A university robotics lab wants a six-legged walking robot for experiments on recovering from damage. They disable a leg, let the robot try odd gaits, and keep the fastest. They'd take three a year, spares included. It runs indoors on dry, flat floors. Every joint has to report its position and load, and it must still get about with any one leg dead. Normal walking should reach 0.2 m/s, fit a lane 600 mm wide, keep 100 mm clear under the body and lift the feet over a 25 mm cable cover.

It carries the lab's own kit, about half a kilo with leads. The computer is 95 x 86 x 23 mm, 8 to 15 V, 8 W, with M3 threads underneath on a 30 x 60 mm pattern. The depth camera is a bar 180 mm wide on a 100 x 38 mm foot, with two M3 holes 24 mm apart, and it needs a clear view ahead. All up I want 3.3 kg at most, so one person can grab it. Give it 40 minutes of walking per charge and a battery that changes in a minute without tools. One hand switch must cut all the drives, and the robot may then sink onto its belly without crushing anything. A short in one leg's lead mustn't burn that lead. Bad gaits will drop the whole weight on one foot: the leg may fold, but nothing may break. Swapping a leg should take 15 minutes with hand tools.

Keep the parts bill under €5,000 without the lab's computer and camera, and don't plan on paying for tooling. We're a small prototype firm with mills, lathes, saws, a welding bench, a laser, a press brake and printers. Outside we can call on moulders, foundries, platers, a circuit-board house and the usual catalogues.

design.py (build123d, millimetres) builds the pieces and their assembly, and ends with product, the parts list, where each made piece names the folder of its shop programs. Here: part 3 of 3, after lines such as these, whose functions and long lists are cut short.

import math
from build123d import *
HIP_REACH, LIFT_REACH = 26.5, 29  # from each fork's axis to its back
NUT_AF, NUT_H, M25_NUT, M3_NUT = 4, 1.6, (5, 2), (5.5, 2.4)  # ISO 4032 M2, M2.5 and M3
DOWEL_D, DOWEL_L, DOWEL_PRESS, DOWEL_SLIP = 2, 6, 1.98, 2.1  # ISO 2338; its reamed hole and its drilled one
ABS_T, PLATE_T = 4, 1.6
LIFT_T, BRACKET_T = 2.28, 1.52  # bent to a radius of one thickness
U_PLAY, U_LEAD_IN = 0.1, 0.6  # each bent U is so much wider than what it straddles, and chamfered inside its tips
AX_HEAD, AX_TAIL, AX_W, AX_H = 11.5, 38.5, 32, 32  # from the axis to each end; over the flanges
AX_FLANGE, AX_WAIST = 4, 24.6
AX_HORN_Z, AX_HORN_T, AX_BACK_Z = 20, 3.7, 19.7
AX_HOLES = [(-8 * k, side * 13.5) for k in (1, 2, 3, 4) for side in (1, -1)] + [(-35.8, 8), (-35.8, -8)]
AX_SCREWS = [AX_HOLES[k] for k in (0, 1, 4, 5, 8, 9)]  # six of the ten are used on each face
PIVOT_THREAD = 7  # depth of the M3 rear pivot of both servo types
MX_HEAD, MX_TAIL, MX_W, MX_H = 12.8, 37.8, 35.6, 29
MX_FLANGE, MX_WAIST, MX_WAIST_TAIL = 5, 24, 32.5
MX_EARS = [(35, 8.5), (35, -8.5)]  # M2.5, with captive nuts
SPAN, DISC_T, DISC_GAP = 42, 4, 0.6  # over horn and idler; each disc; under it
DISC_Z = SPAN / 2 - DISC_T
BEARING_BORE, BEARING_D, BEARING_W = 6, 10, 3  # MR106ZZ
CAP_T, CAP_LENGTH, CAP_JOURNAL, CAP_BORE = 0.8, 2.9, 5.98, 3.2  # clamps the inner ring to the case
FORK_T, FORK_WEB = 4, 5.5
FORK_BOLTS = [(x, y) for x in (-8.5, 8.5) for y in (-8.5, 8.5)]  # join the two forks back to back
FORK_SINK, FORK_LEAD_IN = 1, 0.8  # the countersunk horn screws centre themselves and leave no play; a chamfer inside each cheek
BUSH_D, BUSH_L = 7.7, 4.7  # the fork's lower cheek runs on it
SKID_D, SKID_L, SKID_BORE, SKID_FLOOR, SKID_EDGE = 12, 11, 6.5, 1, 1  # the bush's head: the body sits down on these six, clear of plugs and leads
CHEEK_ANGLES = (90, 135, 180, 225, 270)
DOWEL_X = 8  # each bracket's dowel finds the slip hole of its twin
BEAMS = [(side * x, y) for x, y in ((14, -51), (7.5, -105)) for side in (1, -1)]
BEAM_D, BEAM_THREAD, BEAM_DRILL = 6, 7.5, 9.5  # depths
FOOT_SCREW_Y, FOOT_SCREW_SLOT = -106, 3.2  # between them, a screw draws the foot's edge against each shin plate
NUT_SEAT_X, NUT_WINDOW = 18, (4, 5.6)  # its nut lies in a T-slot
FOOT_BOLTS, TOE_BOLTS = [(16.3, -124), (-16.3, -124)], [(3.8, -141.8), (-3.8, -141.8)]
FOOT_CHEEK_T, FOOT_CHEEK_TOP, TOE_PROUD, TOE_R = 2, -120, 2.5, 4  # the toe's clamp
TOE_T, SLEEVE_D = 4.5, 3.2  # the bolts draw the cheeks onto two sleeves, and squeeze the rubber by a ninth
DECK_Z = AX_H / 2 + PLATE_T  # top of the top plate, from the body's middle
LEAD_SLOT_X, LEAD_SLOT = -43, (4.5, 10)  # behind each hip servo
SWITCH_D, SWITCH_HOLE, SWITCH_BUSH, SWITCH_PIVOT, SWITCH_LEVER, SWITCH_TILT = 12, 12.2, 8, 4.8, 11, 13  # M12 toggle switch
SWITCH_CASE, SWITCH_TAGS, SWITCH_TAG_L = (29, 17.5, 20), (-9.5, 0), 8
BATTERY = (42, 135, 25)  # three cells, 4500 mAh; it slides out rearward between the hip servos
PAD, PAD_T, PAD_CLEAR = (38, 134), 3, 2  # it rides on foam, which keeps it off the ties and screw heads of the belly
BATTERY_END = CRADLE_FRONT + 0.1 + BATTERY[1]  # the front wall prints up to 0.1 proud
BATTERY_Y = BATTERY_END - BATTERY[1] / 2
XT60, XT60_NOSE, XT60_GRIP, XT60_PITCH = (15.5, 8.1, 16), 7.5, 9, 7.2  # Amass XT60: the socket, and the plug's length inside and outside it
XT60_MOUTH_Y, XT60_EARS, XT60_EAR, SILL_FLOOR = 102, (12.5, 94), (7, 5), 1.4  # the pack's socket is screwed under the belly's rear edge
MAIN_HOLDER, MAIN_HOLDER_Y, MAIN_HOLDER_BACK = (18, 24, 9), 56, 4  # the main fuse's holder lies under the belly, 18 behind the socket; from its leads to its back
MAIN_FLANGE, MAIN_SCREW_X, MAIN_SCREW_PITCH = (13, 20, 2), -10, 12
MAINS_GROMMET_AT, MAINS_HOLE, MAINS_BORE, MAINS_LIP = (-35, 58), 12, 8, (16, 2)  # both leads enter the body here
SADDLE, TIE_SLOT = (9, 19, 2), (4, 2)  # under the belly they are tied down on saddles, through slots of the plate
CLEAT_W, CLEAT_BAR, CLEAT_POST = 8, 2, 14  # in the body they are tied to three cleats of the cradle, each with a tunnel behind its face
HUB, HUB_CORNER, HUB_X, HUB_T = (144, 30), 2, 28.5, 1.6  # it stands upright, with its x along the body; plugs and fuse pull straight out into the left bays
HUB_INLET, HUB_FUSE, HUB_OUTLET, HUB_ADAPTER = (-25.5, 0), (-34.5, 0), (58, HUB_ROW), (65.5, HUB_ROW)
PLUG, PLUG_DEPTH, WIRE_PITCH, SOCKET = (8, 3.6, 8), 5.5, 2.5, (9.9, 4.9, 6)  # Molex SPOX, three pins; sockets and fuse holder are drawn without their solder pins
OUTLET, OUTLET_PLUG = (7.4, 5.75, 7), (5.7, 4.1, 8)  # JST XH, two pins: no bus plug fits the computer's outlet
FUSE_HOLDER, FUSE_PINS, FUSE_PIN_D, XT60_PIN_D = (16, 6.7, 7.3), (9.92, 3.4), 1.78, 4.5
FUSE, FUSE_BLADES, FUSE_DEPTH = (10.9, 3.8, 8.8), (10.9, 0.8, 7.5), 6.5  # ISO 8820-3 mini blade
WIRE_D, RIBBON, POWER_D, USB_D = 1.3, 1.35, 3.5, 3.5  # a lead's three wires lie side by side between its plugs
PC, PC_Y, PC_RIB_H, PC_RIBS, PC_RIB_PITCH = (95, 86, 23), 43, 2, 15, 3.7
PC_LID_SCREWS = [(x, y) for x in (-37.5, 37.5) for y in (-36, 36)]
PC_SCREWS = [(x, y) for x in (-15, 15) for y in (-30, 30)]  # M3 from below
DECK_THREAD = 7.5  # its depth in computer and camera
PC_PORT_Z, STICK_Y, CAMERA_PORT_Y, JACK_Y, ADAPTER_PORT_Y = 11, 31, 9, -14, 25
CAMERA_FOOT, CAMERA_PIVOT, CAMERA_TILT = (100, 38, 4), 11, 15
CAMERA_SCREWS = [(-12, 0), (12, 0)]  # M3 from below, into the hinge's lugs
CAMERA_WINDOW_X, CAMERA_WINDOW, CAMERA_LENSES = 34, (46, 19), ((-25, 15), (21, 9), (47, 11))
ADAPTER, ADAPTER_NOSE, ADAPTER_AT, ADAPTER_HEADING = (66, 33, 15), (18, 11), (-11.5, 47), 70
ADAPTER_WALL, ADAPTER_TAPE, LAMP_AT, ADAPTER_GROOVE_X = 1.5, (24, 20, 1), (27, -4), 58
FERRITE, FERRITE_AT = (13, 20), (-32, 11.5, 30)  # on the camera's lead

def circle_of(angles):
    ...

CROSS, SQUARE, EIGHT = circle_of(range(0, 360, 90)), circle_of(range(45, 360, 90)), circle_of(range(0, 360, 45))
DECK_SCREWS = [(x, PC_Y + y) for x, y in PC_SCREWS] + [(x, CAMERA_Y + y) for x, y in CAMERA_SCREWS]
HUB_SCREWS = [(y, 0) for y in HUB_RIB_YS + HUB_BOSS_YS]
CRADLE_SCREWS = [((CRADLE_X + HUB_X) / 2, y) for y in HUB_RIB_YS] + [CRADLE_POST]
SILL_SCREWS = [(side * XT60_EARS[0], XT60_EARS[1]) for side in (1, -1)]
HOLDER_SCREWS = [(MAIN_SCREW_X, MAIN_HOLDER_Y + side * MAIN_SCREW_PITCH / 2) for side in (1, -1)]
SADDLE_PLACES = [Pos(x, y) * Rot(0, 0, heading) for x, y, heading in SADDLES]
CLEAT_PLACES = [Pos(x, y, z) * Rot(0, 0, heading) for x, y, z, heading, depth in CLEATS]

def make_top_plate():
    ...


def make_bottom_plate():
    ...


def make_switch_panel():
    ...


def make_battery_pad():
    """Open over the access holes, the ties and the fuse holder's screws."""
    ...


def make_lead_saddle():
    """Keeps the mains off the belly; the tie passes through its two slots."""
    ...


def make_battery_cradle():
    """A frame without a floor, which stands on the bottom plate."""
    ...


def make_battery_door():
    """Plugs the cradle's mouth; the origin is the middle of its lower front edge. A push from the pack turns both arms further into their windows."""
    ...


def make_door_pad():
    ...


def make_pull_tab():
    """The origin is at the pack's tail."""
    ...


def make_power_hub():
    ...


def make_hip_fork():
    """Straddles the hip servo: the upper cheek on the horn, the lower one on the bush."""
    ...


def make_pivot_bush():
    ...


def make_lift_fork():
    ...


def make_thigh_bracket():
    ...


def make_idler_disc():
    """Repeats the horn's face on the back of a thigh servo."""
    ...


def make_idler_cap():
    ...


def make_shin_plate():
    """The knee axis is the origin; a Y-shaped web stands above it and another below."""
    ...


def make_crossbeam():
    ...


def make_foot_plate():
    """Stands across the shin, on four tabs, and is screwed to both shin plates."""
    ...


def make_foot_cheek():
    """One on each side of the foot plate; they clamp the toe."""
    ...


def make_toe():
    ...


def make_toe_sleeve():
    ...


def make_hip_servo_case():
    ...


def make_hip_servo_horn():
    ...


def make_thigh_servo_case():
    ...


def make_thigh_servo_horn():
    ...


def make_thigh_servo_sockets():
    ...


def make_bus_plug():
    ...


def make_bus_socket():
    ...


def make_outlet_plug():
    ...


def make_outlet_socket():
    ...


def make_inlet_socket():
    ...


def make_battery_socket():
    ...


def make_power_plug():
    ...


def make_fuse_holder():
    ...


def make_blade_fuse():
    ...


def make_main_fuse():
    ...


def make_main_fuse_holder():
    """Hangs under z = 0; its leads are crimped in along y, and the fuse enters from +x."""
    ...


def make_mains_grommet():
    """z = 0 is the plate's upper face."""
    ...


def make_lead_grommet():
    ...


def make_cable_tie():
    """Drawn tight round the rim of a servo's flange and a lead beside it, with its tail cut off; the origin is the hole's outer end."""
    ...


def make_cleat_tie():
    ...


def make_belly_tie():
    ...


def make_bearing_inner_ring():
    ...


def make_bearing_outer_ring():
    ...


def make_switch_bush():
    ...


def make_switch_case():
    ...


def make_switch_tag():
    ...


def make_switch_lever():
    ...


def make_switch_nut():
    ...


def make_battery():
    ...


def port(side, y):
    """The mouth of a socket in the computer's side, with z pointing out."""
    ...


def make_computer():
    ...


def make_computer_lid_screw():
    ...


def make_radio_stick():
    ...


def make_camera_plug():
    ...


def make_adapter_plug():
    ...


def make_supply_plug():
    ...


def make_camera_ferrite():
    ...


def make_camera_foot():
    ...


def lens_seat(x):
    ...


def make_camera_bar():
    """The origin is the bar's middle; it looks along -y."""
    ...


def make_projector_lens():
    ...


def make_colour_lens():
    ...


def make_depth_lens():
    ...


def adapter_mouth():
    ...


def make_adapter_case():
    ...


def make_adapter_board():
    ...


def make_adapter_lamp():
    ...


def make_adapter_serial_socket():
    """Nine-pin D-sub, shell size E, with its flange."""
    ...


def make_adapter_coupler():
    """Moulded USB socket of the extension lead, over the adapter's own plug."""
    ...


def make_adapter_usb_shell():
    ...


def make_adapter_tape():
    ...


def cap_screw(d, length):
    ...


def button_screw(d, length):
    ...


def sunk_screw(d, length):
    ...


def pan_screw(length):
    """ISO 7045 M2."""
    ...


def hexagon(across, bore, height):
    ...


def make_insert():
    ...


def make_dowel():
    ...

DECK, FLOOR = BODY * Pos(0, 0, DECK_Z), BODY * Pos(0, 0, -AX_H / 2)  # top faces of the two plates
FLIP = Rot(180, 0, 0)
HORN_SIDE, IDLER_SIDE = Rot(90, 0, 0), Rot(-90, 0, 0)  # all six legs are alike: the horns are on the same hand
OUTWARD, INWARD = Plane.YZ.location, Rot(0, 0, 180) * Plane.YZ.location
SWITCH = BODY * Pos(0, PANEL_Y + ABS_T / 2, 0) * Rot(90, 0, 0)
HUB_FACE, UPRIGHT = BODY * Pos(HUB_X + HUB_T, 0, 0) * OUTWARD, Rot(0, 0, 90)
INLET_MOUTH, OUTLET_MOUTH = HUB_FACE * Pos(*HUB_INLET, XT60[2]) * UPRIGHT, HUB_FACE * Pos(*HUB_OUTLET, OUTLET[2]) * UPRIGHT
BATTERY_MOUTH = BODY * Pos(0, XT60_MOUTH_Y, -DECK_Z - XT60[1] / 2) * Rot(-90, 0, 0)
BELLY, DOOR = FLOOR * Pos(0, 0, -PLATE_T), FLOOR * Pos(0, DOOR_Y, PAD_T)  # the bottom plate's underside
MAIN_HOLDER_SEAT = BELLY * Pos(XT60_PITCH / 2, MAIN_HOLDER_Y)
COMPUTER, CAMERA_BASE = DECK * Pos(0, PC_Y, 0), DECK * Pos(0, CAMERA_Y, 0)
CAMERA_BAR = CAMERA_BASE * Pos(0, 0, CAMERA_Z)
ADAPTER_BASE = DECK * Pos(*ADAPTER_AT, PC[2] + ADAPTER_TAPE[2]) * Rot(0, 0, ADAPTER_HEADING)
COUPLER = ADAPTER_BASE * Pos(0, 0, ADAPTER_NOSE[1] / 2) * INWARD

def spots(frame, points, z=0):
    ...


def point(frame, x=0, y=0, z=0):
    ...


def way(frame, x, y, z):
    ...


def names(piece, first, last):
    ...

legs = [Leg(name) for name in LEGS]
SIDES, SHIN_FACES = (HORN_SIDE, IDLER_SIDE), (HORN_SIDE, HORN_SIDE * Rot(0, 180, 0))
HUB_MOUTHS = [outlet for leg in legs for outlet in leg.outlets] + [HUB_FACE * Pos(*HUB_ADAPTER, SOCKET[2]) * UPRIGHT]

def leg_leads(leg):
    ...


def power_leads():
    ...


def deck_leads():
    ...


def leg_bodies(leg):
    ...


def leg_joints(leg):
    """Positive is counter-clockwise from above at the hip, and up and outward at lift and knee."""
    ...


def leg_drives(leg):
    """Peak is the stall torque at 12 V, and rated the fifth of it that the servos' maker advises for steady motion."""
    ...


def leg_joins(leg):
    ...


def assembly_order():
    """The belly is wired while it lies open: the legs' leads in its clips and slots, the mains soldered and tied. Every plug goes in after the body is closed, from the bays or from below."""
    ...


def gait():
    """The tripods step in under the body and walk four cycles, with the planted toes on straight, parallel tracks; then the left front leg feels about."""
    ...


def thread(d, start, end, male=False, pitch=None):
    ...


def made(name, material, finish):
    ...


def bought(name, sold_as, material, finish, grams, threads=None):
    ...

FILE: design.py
def parts_list():
    ax, mx = "bus servo Dynamixel AX-18A, 12 V 2.2 A, 254:1, 1.8 N m", "bus servo Dynamixel MX-28T, 12 V 1.4 A, 193:1, 2.5 N m"
    bearing, switch = "ball bearing MR106ZZ 6x10x3", "toggle switch M12, on-off, SPST, 35 A 12 V DC"
    computer, camera, adapter = "fanless miniature computer, 8 to 15 V 8 W", "colour and depth camera on a tilting foot with torque hinge, USB 5 V 2.5 W", "USB to servo bus adapter, 5 V 0.5 W"
    plug, black = "keyed plug Molex SPOX 5264, 3 pins, 2.5 mm pitch, 3 A", "black plastic"
    ties = ("Cable tie", "Belly tie", "Cleat tie")
    ear_threads = [thread(2.5, *[(x, depth - XT60[1] / 2, y - XT60_MOUTH_Y) for depth in (0, XT60_EAR[1])]) for x, y in SILL_SCREWS]
    ax_threads = [thread(2, (x, y, side * AX_H / 2), (x, y, side * (AX_H / 2 - AX_FLANGE))) for x, y in AX_HOLES for side in (1, -1)]
    mx_threads = [thread(2.5, (x, y, side * MX_H / 2), (x, y, side * (MX_H / 2 - MX_FLANGE))) for x, y in MX_EARS for side in (1, -1)]
    rows = [
        made("Top plate", "FR4", "#a86e60 copper"), made("Bottom plate", "FR4", "#4a4a30 plastic"),  # clad with copper on their outer faces
        made("Switch panel", "ABS", black), made("Battery cradle", "PETG", black), made("Battery pad", "foam", "dark grey foam"), made("Power hub", "FR4", "green"),
        made("Battery door", "PETG", black), made("Door pad", "foam", "dark grey foam"), made("Pull tab", "PET", black), made("Lead saddle", "ABS", black),
        made("Hip fork", "ABS", black), made("Pivot bush", "acetal (POM)", black),
        made("Lift fork", "aluminium 5052-H32", "black anodised"), made("Thigh bracket", "aluminium 5052-H32", "black anodised"),
        made("Idler disc", "aluminium 6061-T6", "aluminium"), made("Idler cap", "aluminium 6061-T6", "aluminium"),
        made("Shin plate", "ABS", black), made("Crossbeam", "aluminium 6061-T6", "black anodised"),
        made("Foot plate", "ABS", black), made("Foot cheek", "ABS", black), made("Toe", "rubber NR", "black rubber"),
        bought("Hip servo case", ax, "PA6-GF30", black, 52, ax_threads + [thread(3, (0, 0, -AX_BACK_Z), (0, 0, PIVOT_THREAD - AX_BACK_Z))]),
        bought("Hip servo horn", ax, "acetal (POM)", black, 3, [thread(2, (x, y, AX_HORN_Z), (x, y, AX_HORN_Z - AX_HORN_T)) for x, y in CROSS]),
        bought("Thigh servo case", mx, "PA6-GF30", black, 66, mx_threads + [thread(3, (0, 0, -DISC_Z), (0, 0, PIVOT_THREAD - DISC_Z))]),
        bought("Thigh servo horn", mx, "aluminium 6061-T6", "aluminium", 5, [thread(2, (x, y, SPAN / 2), (x, y, DISC_Z)) for x, y in EIGHT]),
        bought("Thigh servo sockets", mx, "PA6", "white plastic", 1),
        bought("Bearing inner ring", bearing, "bearing steel 100Cr6", "steel", 0.3), bought("Bearing outer ring", bearing, "bearing steel 100Cr6", "steel", 0.4),
        bought("Servo plug", plug, "PA6", "white plastic", 0.3), bought("Bus plug", plug, "PA6", "white plastic", 0.3),
        bought("Hub socket", "keyed socket Molex SPOX 5267, 3 pins, 2.5 mm pitch, 3 A", "PA6", "white plastic", 0.3),
        bought("Outlet socket", "keyed socket JST XH, 2 pins, 2.5 mm pitch, 3 A", "PA6", "white plastic", 0.2), bought("Outlet plug", "keyed plug JST XH, 2 pins, 2.5 mm pitch, 3 A", "PA6", "white plastic", 0.2),
        bought("Inlet socket", "keyed board socket XT60, 2 poles, 60 A", "PA6", black, 3.5), bought("Power plug", "keyed battery plug XT60, 2 poles, 60 A", "PA6", black, 3.5),
        bought("Battery socket", "keyed battery socket XT60 with two screw ears, 2 poles, 60 A", "PA6", black, 5, ear_threads),
        bought("Fuse holder", "board holder for a mini blade fuse, 30 A", "PA6", black, 1.5), bought("Blade fuse", "mini blade fuse 30 A 32 V", "PA6", "green plastic", 0.6),
        bought("Lead grommet", "split oval rubber grommet for a 4.5 x 10 slot in 1.6 sheet", "rubber EPDM", "black rubber", 0.2),
        bought("Main fuse holder", "in-line holder for a standard blade fuse, crimped, with screw flange, 40 A", "PA6", black, 6), bought("Main fuse", "standard blade fuse 35 A 32 V", "PA6", "#207070 plastic", 1.4),
        bought("Mains grommet", "rubber grommet for a 12 mm hole, 12 x 8, 1.5 mm panel", "rubber EPDM", "black rubber", 0.9),
        *[bought(name, "cable tie 2.5 x 100, nylon, 80 N", "PA6", black, 0.1) for name in ties], {"Cradle insert": {"bought": "INSERT M2.5x4", "finish": "brass"}},
        bought("Toe sleeve", "plain spacer sleeve for M2, 3.2 x 2.2 x 4, brass", "brass C360", "brass", 0.15),
        bought("Switch bush", switch, "brass C360", "nickel plated", 8, [thread(SWITCH_D, (0, 0, 0.5), (0, 0, SWITCH_BUSH), True, 1)]),
        bought("Switch case", switch, "bakelite", black, 10), bought("Switch tag", switch, "brass C260", "tinned", 0.4), bought("Switch lever", switch, "brass C360", "chrome", 5),
        bought("Switch nut", "panel nut M12x1, 14 across flats", "brass C360", "nickel plated", 1.2, [thread(SWITCH_D, (0, 0, 0), (0, 0, 2.5), pitch=1)]),
        bought("Battery", "lithium polymer battery pack, 3 cells, 11.1 V 4500 mAh, 35 A, with protection and thermistor", "lithium polymer", "#1c2018 plastic", 330),
        bought("Computer", computer, "aluminium A380", "black paint", 300, [thread(3, (x, y, 0), (x, y, DECK_THREAD)) for x, y in PC_SCREWS]),
        bought("Computer lid screw", computer, "stainless steel 304", "stainless steel", 0.3),
        bought("Radio stick", "USB wireless network stick, 5 V 0.5 W", "ABS", "white plastic", 5),
        bought("Camera plug", "USB plug, USB-A, moulded on the camera's lead", "PVC", black, 6),
        bought("Camera ferrite", "ferrite sleeve 13 x 20, moulded on the camera's lead", "PVC", black, 8),
        bought("Adapter plug", "USB plug, USB-A, moulded on an extension lead", "PVC", "dark grey plastic", 4),
        bought("Adapter coupler", "USB socket, USB-A, moulded on an extension lead", "PVC", "dark grey plastic", 4),
        bought("Supply plug", "DC barrel plug 3.5 x 1.35, 2 A", "PVC", black, 2),
        bought("Camera foot", camera, "ABS", black, 40, [thread(3, (x, y, 0), (x, y, DECK_THREAD)) for x, y in CAMERA_SCREWS]),  # the laboratory taps these holes
        bought("Camera bar", camera, "ABS", black, 130),
        *[bought(name, camera, "glass", "#30383a plastic", 1) for name in ("Projector lens", "Colour lens", "Depth lens")],
        bought("Adapter case", adapter, "PC", "#8a8878 clear", 12), bought("Adapter board", adapter, "FR4", "#5c5c38 plastic", 9),
        bought("Adapter lamp", adapter, "acrylic", "#ff2040 plastic", 0.5), bought("Adapter serial socket", adapter, "steel DC01", "#707070 paint", 6),
        bought("Adapter USB shell", adapter, "steel DC01", "nickel plated", 1),
        bought("Adapter tape", "double-sided adhesive foam tape 24 x 20 x 1", "foam", "black foam", 0.1)]
    screws = {"Plate screw": "ISO7045 M2x6", "Hip horn screw": "ISO10642 M2x6", "Beam screw": "ISO4762 M2.5x10", "Foot bolt": "ISO4762 M2x10", "Foot nut": "ISO4032 M2",
              "Shin screw": "ISO10642 M3x10", "Shin nut": "ISO4032 M3"}
    bright = {"Pivot screw": "ISO7380 M3x10", "Fork bolt": "ISO4762 M2x8", "Fork nut": "ISO4032 M2", "Cheek screw": "ISO4762 M2x6", "Idler screw": "ISO7380 M3x8", "Bracket bolt": "ISO4762 M2x6",
              "Bracket nut": "ISO4032 M2", "Bracket dowel": "ISO2338 2x6", "Servo screw": "ISO4762 M2.5x6", "Knee screw": "ISO4762 M2x8",
              "Hub screw": "ISO7380 M2.5x6", "Cradle screw": "ISO7380 M2.5x6", "Sill screw": "ISO7380 M2.5x8", "Holder screw": "ISO7380 M2.5x8", "Holder nut": "ISO4032 M2.5", "Deck screw": "ISO7380 M3x8"}
    pieces = {name: entry for row in rows for name, entry in row.items()}
    for name in (*ties, "Pull tab"):
        pieces[name]["flexible"] = True
    pieces["Idler disc"]["threads"] = [thread(2, (x, y, DISC_T), (x, y, 0)) for x, y in EIGHT]
    pieces["Crossbeam"]["threads"] = [thread(2.5, (0, 0, side * SPAN / 2), (0, 0, side * (SPAN / 2 - BEAM_THREAD))) for side in (1, -1)]
    return pieces | {name: {"bought": size, "finish": "blackened steel"} for name, size in screws.items()} | {name: {"bought": size, "finish": "stainless steel"} for name, size in bright.items()}


if __name__ == "__main__":
    hip_case, hip_horn = make_hip_servo_case(), make_hip_servo_horn()
    thigh_case, thigh_horn, thigh_sockets = make_thigh_servo_case(), make_thigh_servo_horn(), make_thigh_servo_sockets()
    hip_fork, lift_fork, bush, bracket = make_hip_fork(), make_lift_fork(), make_pivot_bush(), make_thigh_bracket()
    idler, cap, inner_ring, outer_ring = make_idler_disc(), make_idler_cap(), make_bearing_inner_ring(), make_bearing_outer_ring()
    shin_plate, beam, foot_plate, foot_cheek, toe = make_shin_plate(), make_crossbeam(), make_foot_plate(), make_foot_cheek(), make_toe()
    plug, socket, power_plug, tag, lid_screw = make_bus_plug(), make_bus_socket(), make_power_plug(), make_switch_tag(), make_computer_lid_screw()
    sleeve, grommet, tie, insert, dowel = make_toe_sleeve(), make_lead_grommet(), make_cable_tie(), make_insert(), make_dowel()
    saddle, belly_tie, cleat_tie, m25_nut = make_lead_saddle(), make_belly_tie(), make_cleat_tie(), hexagon(M25_NUT[0], 2.5, M25_NUT[1])
    sunk_m2, sunk_m3, pan_6, nut, m3_nut = sunk_screw(2, 6), sunk_screw(3, 10), pan_screw(6), hexagon(NUT_AF, 2, NUT_H), hexagon(M3_NUT[0], 3, M3_NUT[1])
    m2_6, m2_8, m2_10 = (cap_screw(2, length) for length in (6, 8, 10))
    m25_6, m25_10, button_6, button_8 = cap_screw(2.5, 6), cap_screw(2.5, 10), button_screw(2.5, 6), button_screw(2.5, 8)
    m3_8, m3_10 = button_screw(3, 8), button_screw(3, 10)
    lens_places = [CAMERA_BAR * lens_seat(x) for x, d in CAMERA_LENSES]
    foot_face = ABS_T / 2 + FOOT_CHEEK_T
    assembly = Compound(children=[
        BELLY * make_bottom_plate(),  # Bottom plate-1
        DECK * Pos(0, 0, -PLATE_T) * make_top_plate(),  # Top plate-1
        SWITCH * make_switch_panel(),  # Switch panel-1
        SWITCH * make_switch_bush(),  # Switch bush-1
        SWITCH * make_switch_case(),  # Switch case-1
        *[SWITCH * Pos(x, 0, -SWITCH_CASE[2]) * tag for x in SWITCH_TAGS],  # Switch tag
        SWITCH * Pos(0, 0, SWITCH_PIVOT) * Rot(0, -SWITCH_TILT, 0) * make_switch_lever(),  # Switch lever-1
        SWITCH * Pos(0, 0, ABS_T) * make_switch_nut(),  # Switch nut-1
        FLOOR * make_battery_pad(),  # Battery pad-1
        FLOOR * Pos(0, BATTERY_Y, PAD_T) * make_battery(),  # Battery-1
        FLOOR * Pos(0, BATTERY_END, PAD_T + BATTERY[2]) * make_pull_tab(),  # Pull tab-1
        DOOR * make_battery_door(),  # Battery door-1
        DOOR * Rot(90, 0, 0) * make_door_pad(),  # Door pad-1
        FLOOR * make_battery_cradle(),  # Battery cradle-1
        *[place * insert for place in spots(HUB_FACE, HUB_SCREWS, -HUB_T)],  # Cradle insert
        *[place * FLIP * insert for place in spots(FLOOR, CRADLE_SCREWS)],  # Cradle insert
        *[place * FLIP * button_6 for place in spots(FLOOR, CRADLE_SCREWS, -PLATE_T)],  # Cradle screw
        *[place * button_8 for place in spots(FLOOR, SILL_SCREWS, SILL_FLOOR)],  # Sill screw
        BATTERY_MOUTH * make_battery_socket(),  # Battery socket-1
        MAIN_HOLDER_SEAT * make_main_fuse_holder(),  # Main fuse holder-1
        MAIN_HOLDER_SEAT * Pos(MAIN_HOLDER[0] - MAIN_HOLDER_BACK, 0, -MAIN_HOLDER[2] / 2) * OUTWARD * make_main_fuse(),  # Main fuse-1
        *[place * button_8 for place in spots(FLOOR, HOLDER_SCREWS)],  # Holder screw
        *[place * FLIP * m25_nut for place in spots(BELLY, HOLDER_SCREWS, -MAIN_FLANGE[2])],  # Holder nut
        FLOOR * Pos(*MAINS_GROMMET_AT) * make_mains_grommet(),  # Mains grommet-1
        *[BELLY * place * Pos(0, 0, -SADDLE[2]) * saddle for place in SADDLE_PLACES],  # Lead saddle
        *[FLOOR * place * Pos(0, 0, -(POWER_D + SADDLE[2] + PLATE_T) / 2) * Rot(90, 0, 0) * belly_tie for place in SADDLE_PLACES],  # Belly tie
        *[FLOOR * place * Pos(0, CLEAT_BAR / 2) * cleat_tie for place in CLEAT_PLACES],  # Cleat tie
        *[place * power_plug for place in (INLET_MOUTH, BATTERY_MOUTH)],  # Power plug
        HUB_FACE * Pos(0, 0, -HUB_T) * make_power_hub(),  # Power hub-1
        *[place * button_6 for place in spots(HUB_FACE, HUB_SCREWS)],  # Hub screw
        *[place * Pos(0, 0, -SOCKET[2]) * socket for place in HUB_MOUTHS],  # Hub socket
        INLET_MOUTH * make_inlet_socket(),  # Inlet socket-1
        OUTLET_MOUTH * Pos(0, 0, -OUTLET[2]) * make_outlet_socket(),  # Outlet socket-1
        OUTLET_MOUTH * make_outlet_plug(),  # Outlet plug-1

        HUB_FACE * Pos(*HUB_FUSE) * UPRIGHT * make_fuse_holder(),  # Fuse holder-1
        HUB_FACE * Pos(*HUB_FUSE, FUSE_HOLDER[2] + FUSE_BLADES[2] - FUSE_DEPTH) * UPRIGHT * make_blade_fuse(),  # Blade fuse-1
        *[leg.mount * Pos(LEAD_SLOT_X, 0, -AX_H / 2) * grommet for leg in legs],  # Lead grommet
        COMPUTER * make_computer(),  # Computer-1
        *[place * lid_screw for place in spots(COMPUTER, PC_LID_SCREWS, PC[2])],  # Computer lid screw
        COMPUTER * port(-1, STICK_Y) * make_radio_stick(),  # Radio stick-1
        COMPUTER * port(-1, CAMERA_PORT_Y) * make_camera_plug(),  # Camera plug-1
        DECK * Pos(*FERRITE_AT) * INWARD * make_camera_ferrite(),  # Camera ferrite-1
        COMPUTER * port(1, ADAPTER_PORT_Y) * make_adapter_plug(),  # Adapter plug-1
        COMPUTER * port(-1, JACK_Y) * make_supply_plug(),  # Supply plug-1
        CAMERA_BASE * make_camera_foot(),  # Camera foot-1
        CAMERA_BAR * make_camera_bar(),  # Camera bar-1
        lens_places[0] * make_projector_lens(),  # Projector lens-1
        lens_places[1] * make_colour_lens(),  # Colour lens-1
        lens_places[2] * make_depth_lens(),  # Depth lens-1
        *[place * FLIP * m3_8 for place in spots(DECK, DECK_SCREWS, -PLATE_T)],  # Deck screw
        ADAPTER_BASE * Pos(0.36 * ADAPTER[0], 0, -ADAPTER_TAPE[2]) * make_adapter_tape(),  # Adapter tape-1
        ADAPTER_BASE * make_adapter_case(),  # Adapter case-1
        ADAPTER_BASE * make_adapter_board(),  # Adapter board-1
        ADAPTER_BASE * Pos(*LAMP_AT, ADAPTER_WALL + 1.6) * make_adapter_lamp(),  # Adapter lamp-1
        ADAPTER_BASE * Pos(ADAPTER[0], 0, ADAPTER[2] / 2) * OUTWARD * make_adapter_serial_socket(),  # Adapter serial socket-1
        COUPLER * make_adapter_usb_shell(),  # Adapter USB shell-1
        COUPLER * make_adapter_coupler(),  # Adapter coupler-1
        *[leg.mount * hip_case for leg in legs],  # Hip servo case
        *[leg.hip * hip_horn for leg in legs],  # Hip servo horn
        *[place * pan_6 for leg in legs for face in (Pos(), FLIP) for place in spots(leg.mount * face, AX_SCREWS, DECK_Z)],  # Plate screw
        *[leg.hip * hip_fork for leg in legs],  # Hip fork
        *[place * sunk_m2 for leg in legs for place in spots(leg.hip, CROSS, AX_HORN_Z + FORK_T - FORK_SINK)],  # Hip horn screw
        *[leg.mount * FLIP * Pos(0, 0, AX_BACK_Z) * bush for leg in legs],  # Pivot bush
        *[leg.mount * FLIP * Pos(0, 0, AX_BACK_Z + BUSH_L + SKID_FLOOR) * m3_10 for leg in legs],  # Pivot screw
        *[leg.hip * OUTWARD * Pos(0, 0, HIP_REACH) * lift_fork for leg in legs],  # Lift fork
        *[place * m2_8 for leg in legs for place in spots(leg.hip * OUTWARD, FORK_BOLTS, HIP_REACH + LIFT_T)],  # Fork bolt
        *[place * nut for leg in legs for place in spots(leg.hip * OUTWARD, FORK_BOLTS, HIP_REACH - FORK_WEB)],  # Fork nut
        *[place * m2_6 for leg in legs for side in SIDES for place in spots(leg.fork_end * side, circle_of(CHEEK_ANGLES), (SPAN + U_PLAY) / 2 + LIFT_T)],  # Cheek screw
        *[servo * thigh_case for leg in legs for servo in leg.servos],  # Thigh servo case
        *[servo * thigh_sockets for leg in legs for servo in leg.servos],  # Thigh servo sockets
        *[output * HORN_SIDE * thigh_horn for leg in legs for output in leg.outputs],  # Thigh servo horn
        *[output * IDLER_SIDE * Pos(0, 0, DISC_Z) * idler for leg in legs for output in leg.outputs],  # Idler disc
        *[output * IDLER_SIDE * Pos(0, 0, DISC_Z) * outer_ring for leg in legs for output in leg.outputs],  # Bearing outer ring
        *[servo * FLIP * Pos(0, 0, DISC_Z) * inner_ring for leg in legs for servo in leg.servos],  # Bearing inner ring
        *[servo * FLIP * Pos(0, 0, DISC_Z + BEARING_W) * cap for leg in legs for servo in leg.servos],  # Idler cap
        *[servo * FLIP * Pos(0, 0, DISC_Z + BEARING_W + CAP_T) * m3_8 for leg in legs for servo in leg.servos],  # Idler screw
        *[leg.middle * turn * bracket for leg in legs for turn in (INWARD, OUTWARD)],  # Thigh bracket
        *[leg.middle * turn * Pos(DOWEL_X, 0, -DOWEL_L / 2) * dowel for leg in legs for turn in (INWARD, OUTWARD)],  # Bracket dowel
        *[place * m2_6 for leg in legs for place in spots(leg.middle * OUTWARD, SQUARE, BRACKET_T)],  # Bracket bolt
        *[place * nut for leg in legs for place in spots(leg.middle * INWARD, SQUARE, BRACKET_T)],  # Bracket nut
        *[place * m25_6 for leg in legs for servo in leg.servos for face in (Pos(), FLIP) for place in spots(servo * face, MX_EARS, (MX_H + U_PLAY) / 2 + BRACKET_T)],  # Servo screw
        *[leg.shin * face * Pos(0, 0, SPAN / 2) * shin_plate for leg in legs for face in SHIN_FACES],  # Shin plate
        *[place * m2_8 for leg in legs for side in SIDES for place in spots(leg.shin * side, CROSS, SPAN / 2 + ABS_T)],  # Knee screw
        *[place * beam for leg in legs for place in spots(leg.shin * HORN_SIDE, BEAMS)],  # Crossbeam
        *[place * face * Pos(0, 0, SPAN / 2 + ABS_T) * m25_10 for leg in legs for face in (Pos(), FLIP) for place in spots(leg.shin * HORN_SIDE, BEAMS)],  # Beam screw
        *[leg.foot * Pos(0, 0, -ABS_T / 2) * foot_plate for leg in legs],  # Foot plate
        *[leg.shin * face * Pos(0, FOOT_SCREW_Y, SPAN / 2 + ABS_T) * sunk_m3 for leg in legs for face in SHIN_FACES],  # Shin screw
        *[leg.shin * face * Pos(0, FOOT_SCREW_Y, NUT_SEAT_X - M3_NUT[1]) * m3_nut for leg in legs for face in SHIN_FACES],  # Shin nut
        *[leg.foot * Pos(0, 0, -TOE_T / 2) * toe for leg in legs],  # Toe
        *[place * sleeve for leg in legs for place in spots(leg.foot, TOE_BOLTS)],  # Toe sleeve
        *[leg.foot * Pos(0, 0, z) * foot_cheek for leg in legs for z in (-foot_face, ABS_T / 2)],  # Foot cheek
        *[place * m2_10 for leg in legs for place in spots(leg.foot, FOOT_BOLTS + TOE_BOLTS, foot_face)],  # Foot bolt
        *[place * FLIP * nut for leg in legs for place in spots(leg.foot, FOOT_BOLTS + TOE_BOLTS, -foot_face)],  # Foot nut
        *[place * plug for leg in legs for place in leg.plugs],  # Servo plug
        *[leg.tie * tie for leg in legs],  # Cable tie
        *[place * plug for place in (*HUB_MOUTHS, ADAPTER_BASE * adapter_mouth())],  # Bus plug
    ])

    product = {
        "name": "Six-legged research walking robot",
        "yearly": 3,
        "pieces": parts_list(),
        "bodies": {"body": ["Bottom plate-1", "Top plate-1"], "camera": ["Camera bar-1", "Projector lens-1", "Colour lens-1", "Depth lens-1"], "switch lever": ["Switch lever-1"]}
        | {name: copies for leg in legs for name, copies in leg_bodies(leg).items()},
        "joins": [join for leg in legs for join in leg_joins(leg)]
        + [[name, "Power hub-1", "solder"] for name in names("Hub socket", 1, 13) + ["Inlet socket-1", "Outlet socket-1", "Fuse holder-1"]]
        + [[a, b, "press"] for a, b in zip(names("Bus plug", 1, 14), names("Hub socket", 1, 13) + ["Adapter case-1"])]
        + [[name, "Computer-1", "press"] for name in ("Radio stick-1", "Camera plug-1", "Adapter plug-1", "Supply plug-1")]
        + [["Adapter tape-1", "Computer-1", "glue"], ["Adapter case-1", "Adapter tape-1", "glue"], ["Adapter coupler-1", "Adapter USB shell-1", "press"], ["Blade fuse-1", "Fuse holder-1", "press"],
           ["Outlet plug-1", "Outlet socket-1", "press"], ["Power plug-1", "Inlet socket-1", "press"], ["Power plug-2", "Battery socket-1", "press"], ["Battery pad-1", "Bottom plate-1", "glue"]]
        + [[name, "Battery cradle-1", "press"] for name in names("Cradle insert", 1, 7)]
        + [["Battery door-1", "Battery cradle-1", "snap"], ["Door pad-1", "Battery door-1", "glue"], ["Pull tab-1", "Battery-1", "glue"], ["Main fuse-1", "Main fuse holder-1", "press"]]
        + [[f"Belly tie-{k}", other, "tie"] for k in (1, 2) for other in (f"Lead saddle-{k}", "Bottom plate-1")] + [[name, "Battery cradle-1", "tie"] for name in names("Cleat tie", 1, 3)],
        "joints": [joint for leg in legs for joint in leg_joints(leg)] + [
            {"name": "camera tilt", "type": "hinge", "on": "body", "moves": "camera", "at": point(CAMERA_BASE, z=CAMERA_PIVOT), "axis": [1, 0, 0], "range": [-CAMERA_TILT, CAMERA_TILT],
             "holds_by": ["Camera foot-1", "Camera bar-1"]},
            {"name": "power switch", "type": "hinge", "on": "body", "moves": "switch lever", "at": point(SWITCH, z=SWITCH_PIVOT), "axis": way(SWITCH, 0, 1, 0), "range": [0, 2 * SWITCH_TILT],
             "holds_by": ["Switch bush-1", "Switch lever-1"]}],
        # Each servo turns 300 or 360 degrees; the ranges are what its fork leaves, and the controller keeps neighbouring legs apart
        "drives": [drive for leg in legs for drive in leg_drives(leg)],
        "balances": True,
        "cables": [wire for leg in legs for wire in leg_leads(leg)] + power_leads() + deck_leads(),
        "order": assembly_order(),
        "show": gait(),
        "spec": {"grams": 2900, "volts": 11.1,
                 "loads": [{"joint": f"LM {joint}", "newton_metres": stall} for joint, stall in (("swing", 1.8), ("lift", 2.5), ("knee", 2.5))]
                 + [{"on": "Toe-2", "newtons": 29, "way": [0, 0, 1]}]},  # a hop lands the whole weight on one middle foot: 1.3 N m at lift and knee on its walking track
    }
